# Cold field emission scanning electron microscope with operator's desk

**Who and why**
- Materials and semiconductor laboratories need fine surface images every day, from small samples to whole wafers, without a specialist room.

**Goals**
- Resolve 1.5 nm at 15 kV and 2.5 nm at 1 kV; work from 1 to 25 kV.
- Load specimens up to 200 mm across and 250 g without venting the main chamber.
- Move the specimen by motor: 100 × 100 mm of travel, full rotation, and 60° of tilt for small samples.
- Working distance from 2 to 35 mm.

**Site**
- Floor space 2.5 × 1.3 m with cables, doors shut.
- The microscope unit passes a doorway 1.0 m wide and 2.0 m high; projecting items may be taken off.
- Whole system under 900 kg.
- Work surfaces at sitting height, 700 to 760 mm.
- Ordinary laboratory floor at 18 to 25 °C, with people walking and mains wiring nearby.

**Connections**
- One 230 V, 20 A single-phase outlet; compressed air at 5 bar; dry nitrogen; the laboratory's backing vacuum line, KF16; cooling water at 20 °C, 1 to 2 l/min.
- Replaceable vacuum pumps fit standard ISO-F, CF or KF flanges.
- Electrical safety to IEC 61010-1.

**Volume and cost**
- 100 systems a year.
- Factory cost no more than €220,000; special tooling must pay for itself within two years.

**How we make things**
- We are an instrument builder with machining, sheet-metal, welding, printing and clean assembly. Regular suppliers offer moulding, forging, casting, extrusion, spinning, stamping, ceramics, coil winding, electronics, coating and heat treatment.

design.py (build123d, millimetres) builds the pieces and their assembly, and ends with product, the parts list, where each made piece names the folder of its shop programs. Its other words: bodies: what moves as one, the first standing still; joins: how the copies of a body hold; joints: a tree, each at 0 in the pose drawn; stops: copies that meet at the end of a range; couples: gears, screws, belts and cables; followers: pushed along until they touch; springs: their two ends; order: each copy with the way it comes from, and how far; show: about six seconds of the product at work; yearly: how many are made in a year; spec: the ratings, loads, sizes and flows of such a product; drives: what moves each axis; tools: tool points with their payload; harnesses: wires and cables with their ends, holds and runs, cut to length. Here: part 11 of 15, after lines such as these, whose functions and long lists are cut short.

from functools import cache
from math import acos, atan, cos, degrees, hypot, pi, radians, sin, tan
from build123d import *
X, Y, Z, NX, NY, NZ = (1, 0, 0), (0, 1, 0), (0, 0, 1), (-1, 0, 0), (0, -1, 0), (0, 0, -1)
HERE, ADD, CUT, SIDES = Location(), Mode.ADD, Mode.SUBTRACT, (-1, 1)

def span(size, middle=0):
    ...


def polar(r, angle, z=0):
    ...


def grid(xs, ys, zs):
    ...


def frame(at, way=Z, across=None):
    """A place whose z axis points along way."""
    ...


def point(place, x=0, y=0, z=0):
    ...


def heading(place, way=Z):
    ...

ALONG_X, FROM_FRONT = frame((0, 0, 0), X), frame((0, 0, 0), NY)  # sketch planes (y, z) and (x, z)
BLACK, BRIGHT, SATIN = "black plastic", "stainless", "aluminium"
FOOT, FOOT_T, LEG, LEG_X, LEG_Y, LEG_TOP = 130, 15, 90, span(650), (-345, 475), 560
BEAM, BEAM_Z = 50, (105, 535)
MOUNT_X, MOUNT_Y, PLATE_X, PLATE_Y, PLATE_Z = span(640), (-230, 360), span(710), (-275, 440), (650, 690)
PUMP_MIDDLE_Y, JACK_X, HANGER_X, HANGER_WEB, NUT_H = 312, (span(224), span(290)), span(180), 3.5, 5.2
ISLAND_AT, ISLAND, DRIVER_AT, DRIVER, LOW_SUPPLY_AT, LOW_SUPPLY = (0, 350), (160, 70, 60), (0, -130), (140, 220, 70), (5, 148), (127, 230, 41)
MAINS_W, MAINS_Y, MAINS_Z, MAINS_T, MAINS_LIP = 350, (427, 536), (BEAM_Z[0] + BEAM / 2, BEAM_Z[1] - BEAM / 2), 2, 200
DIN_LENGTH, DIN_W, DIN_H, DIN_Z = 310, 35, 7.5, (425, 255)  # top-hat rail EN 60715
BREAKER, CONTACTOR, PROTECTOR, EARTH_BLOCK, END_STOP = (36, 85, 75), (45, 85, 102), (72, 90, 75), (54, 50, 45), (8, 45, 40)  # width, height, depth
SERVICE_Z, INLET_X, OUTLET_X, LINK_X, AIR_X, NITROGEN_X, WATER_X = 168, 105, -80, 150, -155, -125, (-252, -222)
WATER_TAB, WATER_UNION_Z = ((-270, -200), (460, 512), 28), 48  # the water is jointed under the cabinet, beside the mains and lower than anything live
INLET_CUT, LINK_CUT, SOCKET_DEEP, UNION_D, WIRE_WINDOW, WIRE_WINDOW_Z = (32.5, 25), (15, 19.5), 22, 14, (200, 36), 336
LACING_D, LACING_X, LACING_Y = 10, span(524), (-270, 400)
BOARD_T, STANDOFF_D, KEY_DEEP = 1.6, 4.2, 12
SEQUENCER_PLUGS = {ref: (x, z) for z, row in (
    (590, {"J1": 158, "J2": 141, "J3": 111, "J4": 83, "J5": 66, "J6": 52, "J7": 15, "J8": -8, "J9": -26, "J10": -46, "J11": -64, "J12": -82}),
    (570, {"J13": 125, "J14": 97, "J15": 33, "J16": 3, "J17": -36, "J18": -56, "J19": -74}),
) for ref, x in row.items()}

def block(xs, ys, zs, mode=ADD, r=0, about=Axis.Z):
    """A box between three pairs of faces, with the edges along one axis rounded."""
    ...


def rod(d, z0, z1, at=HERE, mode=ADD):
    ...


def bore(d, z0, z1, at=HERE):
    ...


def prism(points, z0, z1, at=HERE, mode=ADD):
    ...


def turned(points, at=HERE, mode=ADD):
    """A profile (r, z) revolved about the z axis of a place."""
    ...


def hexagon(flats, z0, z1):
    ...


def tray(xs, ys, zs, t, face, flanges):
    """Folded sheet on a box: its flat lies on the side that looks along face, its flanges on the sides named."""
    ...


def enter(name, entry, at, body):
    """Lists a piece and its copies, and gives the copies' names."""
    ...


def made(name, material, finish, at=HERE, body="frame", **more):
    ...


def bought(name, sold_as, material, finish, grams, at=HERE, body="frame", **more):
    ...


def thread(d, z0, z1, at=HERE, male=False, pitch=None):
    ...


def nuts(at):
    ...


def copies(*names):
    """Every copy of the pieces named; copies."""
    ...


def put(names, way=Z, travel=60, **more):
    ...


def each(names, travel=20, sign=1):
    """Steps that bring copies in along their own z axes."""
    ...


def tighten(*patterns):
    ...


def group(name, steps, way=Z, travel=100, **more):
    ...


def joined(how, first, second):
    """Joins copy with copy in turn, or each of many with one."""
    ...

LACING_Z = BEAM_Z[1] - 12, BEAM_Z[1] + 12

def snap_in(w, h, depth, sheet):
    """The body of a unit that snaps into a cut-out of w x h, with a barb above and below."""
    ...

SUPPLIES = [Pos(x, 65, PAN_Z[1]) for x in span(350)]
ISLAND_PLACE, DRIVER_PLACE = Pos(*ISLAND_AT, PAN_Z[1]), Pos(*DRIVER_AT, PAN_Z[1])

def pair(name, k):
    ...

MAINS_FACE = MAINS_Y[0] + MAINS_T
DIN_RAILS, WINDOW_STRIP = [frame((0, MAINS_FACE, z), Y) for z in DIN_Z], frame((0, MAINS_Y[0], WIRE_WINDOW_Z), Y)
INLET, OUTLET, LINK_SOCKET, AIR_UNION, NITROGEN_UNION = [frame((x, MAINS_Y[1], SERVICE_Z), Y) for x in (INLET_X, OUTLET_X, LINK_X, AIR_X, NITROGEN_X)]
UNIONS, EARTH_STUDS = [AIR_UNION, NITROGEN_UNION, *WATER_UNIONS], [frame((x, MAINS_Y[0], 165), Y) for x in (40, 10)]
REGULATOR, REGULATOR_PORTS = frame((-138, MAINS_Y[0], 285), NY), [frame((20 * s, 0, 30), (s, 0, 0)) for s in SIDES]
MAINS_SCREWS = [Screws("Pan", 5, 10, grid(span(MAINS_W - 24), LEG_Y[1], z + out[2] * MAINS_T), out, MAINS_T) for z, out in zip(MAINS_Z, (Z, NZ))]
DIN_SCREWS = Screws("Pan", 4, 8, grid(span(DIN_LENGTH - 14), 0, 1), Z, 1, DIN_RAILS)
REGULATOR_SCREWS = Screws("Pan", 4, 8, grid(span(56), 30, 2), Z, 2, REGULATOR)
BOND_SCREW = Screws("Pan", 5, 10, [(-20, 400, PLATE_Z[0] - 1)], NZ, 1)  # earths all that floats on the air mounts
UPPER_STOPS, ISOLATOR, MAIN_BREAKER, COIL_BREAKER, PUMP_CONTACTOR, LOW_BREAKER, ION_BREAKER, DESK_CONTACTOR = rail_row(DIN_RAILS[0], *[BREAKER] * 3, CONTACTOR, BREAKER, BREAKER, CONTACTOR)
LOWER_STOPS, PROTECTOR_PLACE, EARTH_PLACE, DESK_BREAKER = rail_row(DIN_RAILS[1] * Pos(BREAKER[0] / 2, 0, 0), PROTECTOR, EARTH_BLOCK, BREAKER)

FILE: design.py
def make_mains_plate():
    xs, ys, foot = WATER_TAB
    with BuildPart() as plate:
        tray(span(MAINS_W), (MAINS_Y[0], LEG_Y[1] + 15), MAINS_Z, MAINS_T, NY, (Z, NZ))
        tray(span(MAINS_W), (LEG_Y[1], MAINS_Y[1]), (MAINS_Z[0], MAINS_LIP), MAINS_T, NZ, (Y,))
        tray(xs, ys, (foot, MAINS_Z[0] + MAINS_T), MAINS_T, Z, (Y,))
        block((xs[1], -MAINS_W / 2), (ys[0], LEG_Y[1] + BEAM / 2), (MAINS_Z[0], MAINS_Z[0] + MAINS_T))
        block(span(WIRE_WINDOW[0]), (MAINS_Y[0], MAINS_FACE), span(WIRE_WINDOW[1], WIRE_WINDOW_Z), CUT, 10, Axis.Y)
        for x, (w, h) in ((INLET_X, INLET_CUT), (OUTLET_X, INLET_CUT), (LINK_X, LINK_CUT)):
            block(span(w, x), span(5, MAINS_Y[1]), span(h, SERVICE_Z), CUT)
        bore(UNION_D + 0.5, -MAINS_T, 0, UNIONS)
        bore(6, 0, MAINS_T, EARTH_STUDS)
        for flange in MAINS_SCREWS:
            flange.clear()
        DIN_SCREWS.tap(HERE)
        REGULATOR_SCREWS.tap(HERE)
    return plate.part


def make_edge_strip():
    w, h = WIRE_WINDOW
    with BuildPart() as strip:
        block(span(w + 2), span(h + 2), (-1.5, MAINS_T + 1.5), r=11)
        block(span(w + 4), span(h + 4), (0, MAINS_T), CUT)
        block(span(w), span(h), (0, MAINS_T), r=10)
        block(span(w - 4), span(h - 4), (-2, MAINS_T + 2), CUT, 8)
    return strip.part


def make_din_rail():
    half = [(13.5, 0), (13.5, DIN_H - 1), (DIN_W / 2, DIN_H - 1), (DIN_W / 2, DIN_H), (12.5, DIN_H), (12.5, 1)]
    with BuildPart() as rail:
        prism([*half, *[(-y, z) for y, z in half[::-1]]], *span(DIN_LENGTH), ALONG_X)
        DIN_SCREWS.clear()
    return rail.part


def rail_device(w, h, deep):
    """A case with a nose between two shoulders; its lips snap over the rail's flanges."""
    edge = DIN_W / 2
    half = [(edge, DIN_H), (edge, DIN_H - 1), (edge - 0.6, DIN_H - 1), (edge + 0.5, 2), (h / 2, 2), (h / 2, 0.7 * deep), (0.28 * h, 0.7 * deep), (0.28 * h, deep)]
    prism([*half, *[(-y, z) for y, z in half[::-1]]], *span(w), ALONG_X)


def terminal_wells(size, count):
    w, h, deep = size
    bore(5, 0.7 * deep - 6, deep, [Pos(p) for p in grid([w * ((k + 0.5) / count - 0.5) for k in range(count)], span(0.8 * h), 0)])


@cache
def make_branch_breaker():
    with BuildPart() as breaker:
        rail_device(*BREAKER)
        terminal_wells(BREAKER, 2)
        block(span(30), (2, 8), (BREAKER[2], BREAKER[2] + 9), r=2, about=Axis.X)
    return breaker.part


def make_main_breaker():
    return make_branch_breaker()


def make_isolator():
    return make_branch_breaker()


def make_contactor():
    with BuildPart() as contactor:
        rail_device(*CONTACTOR)
        terminal_wells(CONTACTOR, 3)
    return contactor.part


def make_circuit_protector():
    with BuildPart() as protector:
        rail_device(*PROTECTOR)
        terminal_wells(PROTECTOR, 6)
    return protector.part


def make_earth_block():
    with BuildPart() as terminals:
        rail_device(*EARTH_BLOCK)
        terminal_wells(EARTH_BLOCK, 4)
    return terminals.part


def make_end_stop():
    with BuildPart() as end:
        rail_device(*END_STOP)
    return end.part


def panel_socket(w, h):
    block(span(w + 4), span(h + 4), (0, 2), r=2)
    snap_in(w, h, SOCKET_DEEP, MAINS_T)


def mains_blades(mode):  # IEC 60320 C19 and C20
    for x, y in ((-6.5, -4), (6.5, -4), (0, 4)):
        block(span(5, x), span(2, y), (-17, 2 * (mode == CUT)), mode)


def make_mains_inlet():
    with BuildPart() as inlet:
        panel_socket(*INLET_CUT)
        block(span(29), span(21), (-17, 2), CUT, 3)
        mains_blades(ADD)
    return inlet.part


def make_desk_outlet():
    with BuildPart() as outlet:
        panel_socket(*INLET_CUT)
        mains_blades(CUT)
    return outlet.part


def make_link_socket():
    with BuildPart() as socket:
        panel_socket(*LINK_CUT)
        block(span(11.9), span(8.4), (-9, 2), CUT)  # RJ45
    return socket.part


def make_bulkhead_union():
    with BuildPart() as union:
        hexagon(17, 0, 5)
        rod(UNION_D, -SOCKET_DEEP, 0)
        rod(11, 5, 9)
        bore(4.5, -SOCKET_DEEP, 9)
    return union.part


def nut(d, flats, high):
    with BuildPart() as piece:
        hexagon(flats, 0, high)
        bore(d, 0, high)
    return piece.part


def make_union_nut():
    return nut(UNION_D, 17, 4)


def make_nut_m6():
    return nut(6, 10, NUT_H)


def make_earth_stud():
    with BuildPart() as pin:
        turned([(0, 0), (3, 0), (3, 15.3), (2.3, 16), (0, 16)])
    return pin.part


def make_filter_regulator():
    with BuildPart() as unit:
        block(span(68), (-15, 38), (0, 2), r=3)
        block(span(40), span(30), (2, 50), r=4, about=Axis.Y)
        turned([(0, -72), (4, -72), (4, -62), (16, -62, 8), (16, 30), (13, 30), (13, 56, 2), (0, 56)], frame((0, 0, 30), Y))  # bowl and knob
        rod(28, 50, 62)  # gauge
        REGULATOR_SCREWS.clear()
    return unit.part


DEVICE_GREY = "#d8d8d4 plastic"
made("Mains plate", "galvanised steel DX51D", "zinc steel")
bought("Edge strip", "grommet strip for 2 mm sheet", "rubber EPDM", "black rubber", 6, WINDOW_STRIP)
bought("Din rail", "top-hat rail 35 x 7.5, 310 long", "steel", "zinc steel", 105, DIN_RAILS)
RAIL_DEVICES = [
    *bought("Isolator", "rail switch disconnector 2-pole 32 A 230 V, lockable", "PA6", DEVICE_GREY, 170, ISOLATOR),
    *bought("Main breaker", "circuit breaker 2-pole C20 230 V", "PA6", DEVICE_GREY, 240, MAIN_BREAKER),
    *bought("Branch breaker", "circuit breaker 2-pole C6 230 V", "PA6", DEVICE_GREY, 240, [COIL_BREAKER, LOW_BREAKER, ION_BREAKER, DESK_BREAKER]),
    *bought("Contactor", "contactor 3-pole 25 A, coil 230 V AC", "PA6", "#4a4d50 plastic", 400, [PUMP_CONTACTOR, DESK_CONTACTOR]),
    *bought("Circuit protector", "rail electronic circuit protector 24 V, six channels of 1 to 10 A", "PA6", DEVICE_GREY, 210, PROTECTOR_PLACE),
    *bought("Earth block", "rail earth terminal block, eight ways of 4 mm2", "PA6", "#7fb238 plastic", 70, EARTH_PLACE),
    *bought("End stop", "snap-on end stop for a 35 mm rail", "PA6", "grey plastic", 8, UPPER_STOPS + LOWER_STOPS),
]
SERVICE_SOCKETS = [
    *bought("Mains inlet", "snap-in IEC C20 inlet, 250 V 20 A, tabs 6.3", "PA6", BLACK, 22, INLET),
    *bought("Desk outlet", "snap-in IEC C19 outlet, 250 V 20 A, tabs 6.3", "PA6", BLACK, 24, OUTLET),
    *bought("Link socket", "snap-in RJ45 coupler", "PC", BLACK, 8, LINK_SOCKET),
]
bought("Bulkhead union", "push-in bulkhead union M14 x 1, 6 mm tube, 10 bar", "brass", "nickel", 24, UNIONS, threads=thread(UNION_D, -SOCKET_DEEP, 0, male=True, pitch=1))
bought("Union nut", "panel nut M14 x 1", "brass", "nickel", 4, [p * Pos(0, 0, -MAINS_T - 4) for p in UNIONS], threads=thread(UNION_D, 0, 4, pitch=1))
enter("Earth stud", {"bought": "STUD M6x16"}, EARTH_STUDS, "frame")
EARTH_NUTS = nuts([p * Pos(0, 0, MAINS_T + 1) for p in EARTH_STUDS])
bought("Filter regulator", "air filter-regulator with gauge and bracket, push-in 6, 0.5 to 8 bar", "aluminium", SATIN, 260, REGULATOR)

MAINS_JOINS = [
    *joined("snap", [*RAIL_DEVICES[:5], *copies("Contactor"), *pair("End stop", 0)], "Din rail-1"), *joined("snap", copies("Branch breaker-4", "Circuit protector", "Earth block", pair("End stop", 1)), "Din rail-2"),
    *joined("snap", SERVICE_SOCKETS, "Mains plate"), *joined("press", "Earth stud", "Mains plate"),
]
MAINS_STEPS = [
    *tighten(BOND_SCREW), *group("mains plate", [
        *put("Mains plate"), *put("Earth stud", NY), *put(EARTH_NUTS, Y, 20), *put("Edge strip", Y), *put("Din rail", Y), *tighten(DIN_SCREWS),
        *[step for device in RAIL_DEVICES for step in put(device, Y)], *put((SERVICE_SOCKETS, "Bulkhead union"), Y), *put("Union nut", NY, 25),
        *put("Filter regulator", NY), *tighten(REGULATOR_SCREWS),
    ], Y, 220), *each(MAINS_SCREWS[0].copies, 120), *tighten(MAINS_SCREWS[1]),
]


# ---------------------------------------------------------------- Cables and air lines
PLUG_REACH = {"JST": 3, "ferrule": 5, "ring": 11, "spade": 14, "pluggable": 10, "RJ45": 22, "USB-A": 24, "USB-B": 24, "BNC": 28, "M8": 30, "HDMI": 30, "D-sub": 34, "push-pull": 34, "M12": 40, "C13": 44, "C19": 52}
CORE_COLOURS = "white", "brown", "green", "yellow", "grey", "pink", "blue", "red", "black", "violet"


def line_end(copy, at, by="lead", **more):
    """A line leaves the copy along the z axis of a place; its pins lie along x."""
    return {"on": copy, "by": by, "at": point(at), "out": heading(at), "row": heading(at, X), **more}


def board_end(board, ref, at):
    return {"board": board, "ref": ref, "by": "JST", "at": point(at, z=BOARD_T + 7), "out": heading(at)}


def loom(name, ends, runs, after="Front table-1", cover=None, **more):
    """A harness. Each run names its ends and lists the holds and points between them; a stretch without a length is cut to its way."""
    holds, ways = {}, []
    for run in runs:
        via, spots, length = [], [], None
        for item in run:
            if isinstance(item, int):
                length = item
            elif isinstance(item, (str, dict)):
                node = ends[item] if isinstance(item, str) else item
                spot = Vector(*node["at"]) + Vector(node.get("out", (0, 0, 0))) * PLUG_REACH.get(node.get("by", "loose").split()[0], 0)
                if isinstance(item, dict):
                    item = next((key for key, hold in holds.items() if hold == node), f"hold {len(holds) + 1}")
                    holds[item] = node
                if via:
                    way = sum((a - b).length for a, b in zip(spots, [*spots[1:], spot]))
                    via += [length or round(1.02 * way + 3), *(tuple(round(v, 1) for v in p) for p in spots[1:])]
                via.append(item)
                spots, length = [spot], None
            else:
                spots.append(Vector(*item))
        ways.append({"via": via, "cover": cover} if cover and not ways else via)
    ends = {key: {word: end[word] for word in end if word not in ("by", "at", "out")} if "board" in end else end for key, end in ends.items()}
    return {"name": name, "after": after, "ends": ends, "holds": holds, "runs": ways, **more}


def line(name, kind, d, start, way, finish, after="Front table-1", **more):
    """One hose or ready-made cable."""
    return loom(name, {"a": start, "b": finish}, [["a", *way, "b"]], after, cables=[{"kind": kind, "d": d, "from": "a", "to": "b", **more}])


def cable(name, section, d, nets, amps, start, way, finish, after="Front table-1"):
    """A cable whose cores go from pin to pin."""
    return loom(name, {"a": start, "b": finish}, [["a", *way, "b"]], after, cables=[cored(section, d, "a", "b", nets, amps)])


def mains_wires(a, b, size, amps, name=""):
    return [[f"L{name}", f"{a}.1", f"{b}.1", f"{size} mm2 brown", amps], [f"N{name}", f"{a}.2", f"{b}.2", f"{size} mm2 blue", amps]]


def earth_wire(a, b, size=4):
    return [["PE", a, b, f"{size} mm2 green-yellow"]]


def loose(at, along):
    return {"at": at, "along": along}


def laced(side, y, turn, d):
    """A tie on the left (-1) or right (1) lacing bar; turn is 0 on its inner side and 90 under it."""
    inward, down, _ = polar((LACING_D + d) / 2, turn)
    return {"tie": f"Long lacing bar-{1 + (side > 0)}", "at": point(Pos(side * (LACING_X[1] - inward), y, LACING_Z[0] - down)), "along": Y}


def laced_across(x, turn, d):
    """A tie on the front lacing bar."""
    inward, down, _ = polar((LACING_D + d) / 2, turn)
    return {"tie": "Cross lacing bar-1", "at": point(Pos(x, LACING_Y[0] + inward, LACING_Z[1] - down)), "along": X}


def to_front(x, side, turn, d, *ys):
    """Forward along a lacing bar, tied at ys, and along the front bar until a little short of x."""
    first, last = side * (180 + turn / 6), x + side * 45
    xs = [first, last] if ys and side * (first - last) > 60 else [last]
    return [*(laced(side, y, turn, d) for y in ys), *[(side * (242 + turn / 8), -245, 535)] * bool(ys), *(laced_across(at, turn, d) for at in xs)]


def to_plug(ref, side, turn, d, *ys):
    """On from there, under or over the front bar, to a plug of the sequencer."""
    (x, row), z = SEQUENCER_PLUGS[ref], LACING_Z[1] + (-13 if turn > 0 else 13)
    return [*to_front(x, side, turn, d, *ys), (x + side * 16, LACING_Y[0] - 2, z), (x, LACING_Y[0] - 32, z + 18), (x, LACING_Y[0] - 65, max(row - 3, LEG_TOP + 15))]


def through(hole, dx=0, dy=0):
    return [(hole[0] + dx, hole[1] + dy, z) for z in PLATE_Z[::-1]]


def under_plate(x, y, d):
    return {"by": "tape", "on": "Isolation plate-1", "at": (x, y, PLATE_Z[0] - d / 2), "along": Y}


def window(x):
    return [(x, MAINS_Y[0] + dy, WIRE_WINDOW_Z) for dy in (12, -15)]


def island_port(k, row=0):
    return line_end("Valve island-1", ISLAND_PLACE * Pos(18 * k - 45, 24 * row, ISLAND[2]), "fitting")


def driver_socket(k, plug, y=0):
    return line_end("Stage driver-1", DRIVER_PLACE * Pos(40 * k - 40, y, DRIVER[2]), plug)


def supply_socket(k, plug="BNC"):
    return line_end("Detector supply-1", SUPPLIES[1] * Pos(30, 25 * k - 25, 110), plug)
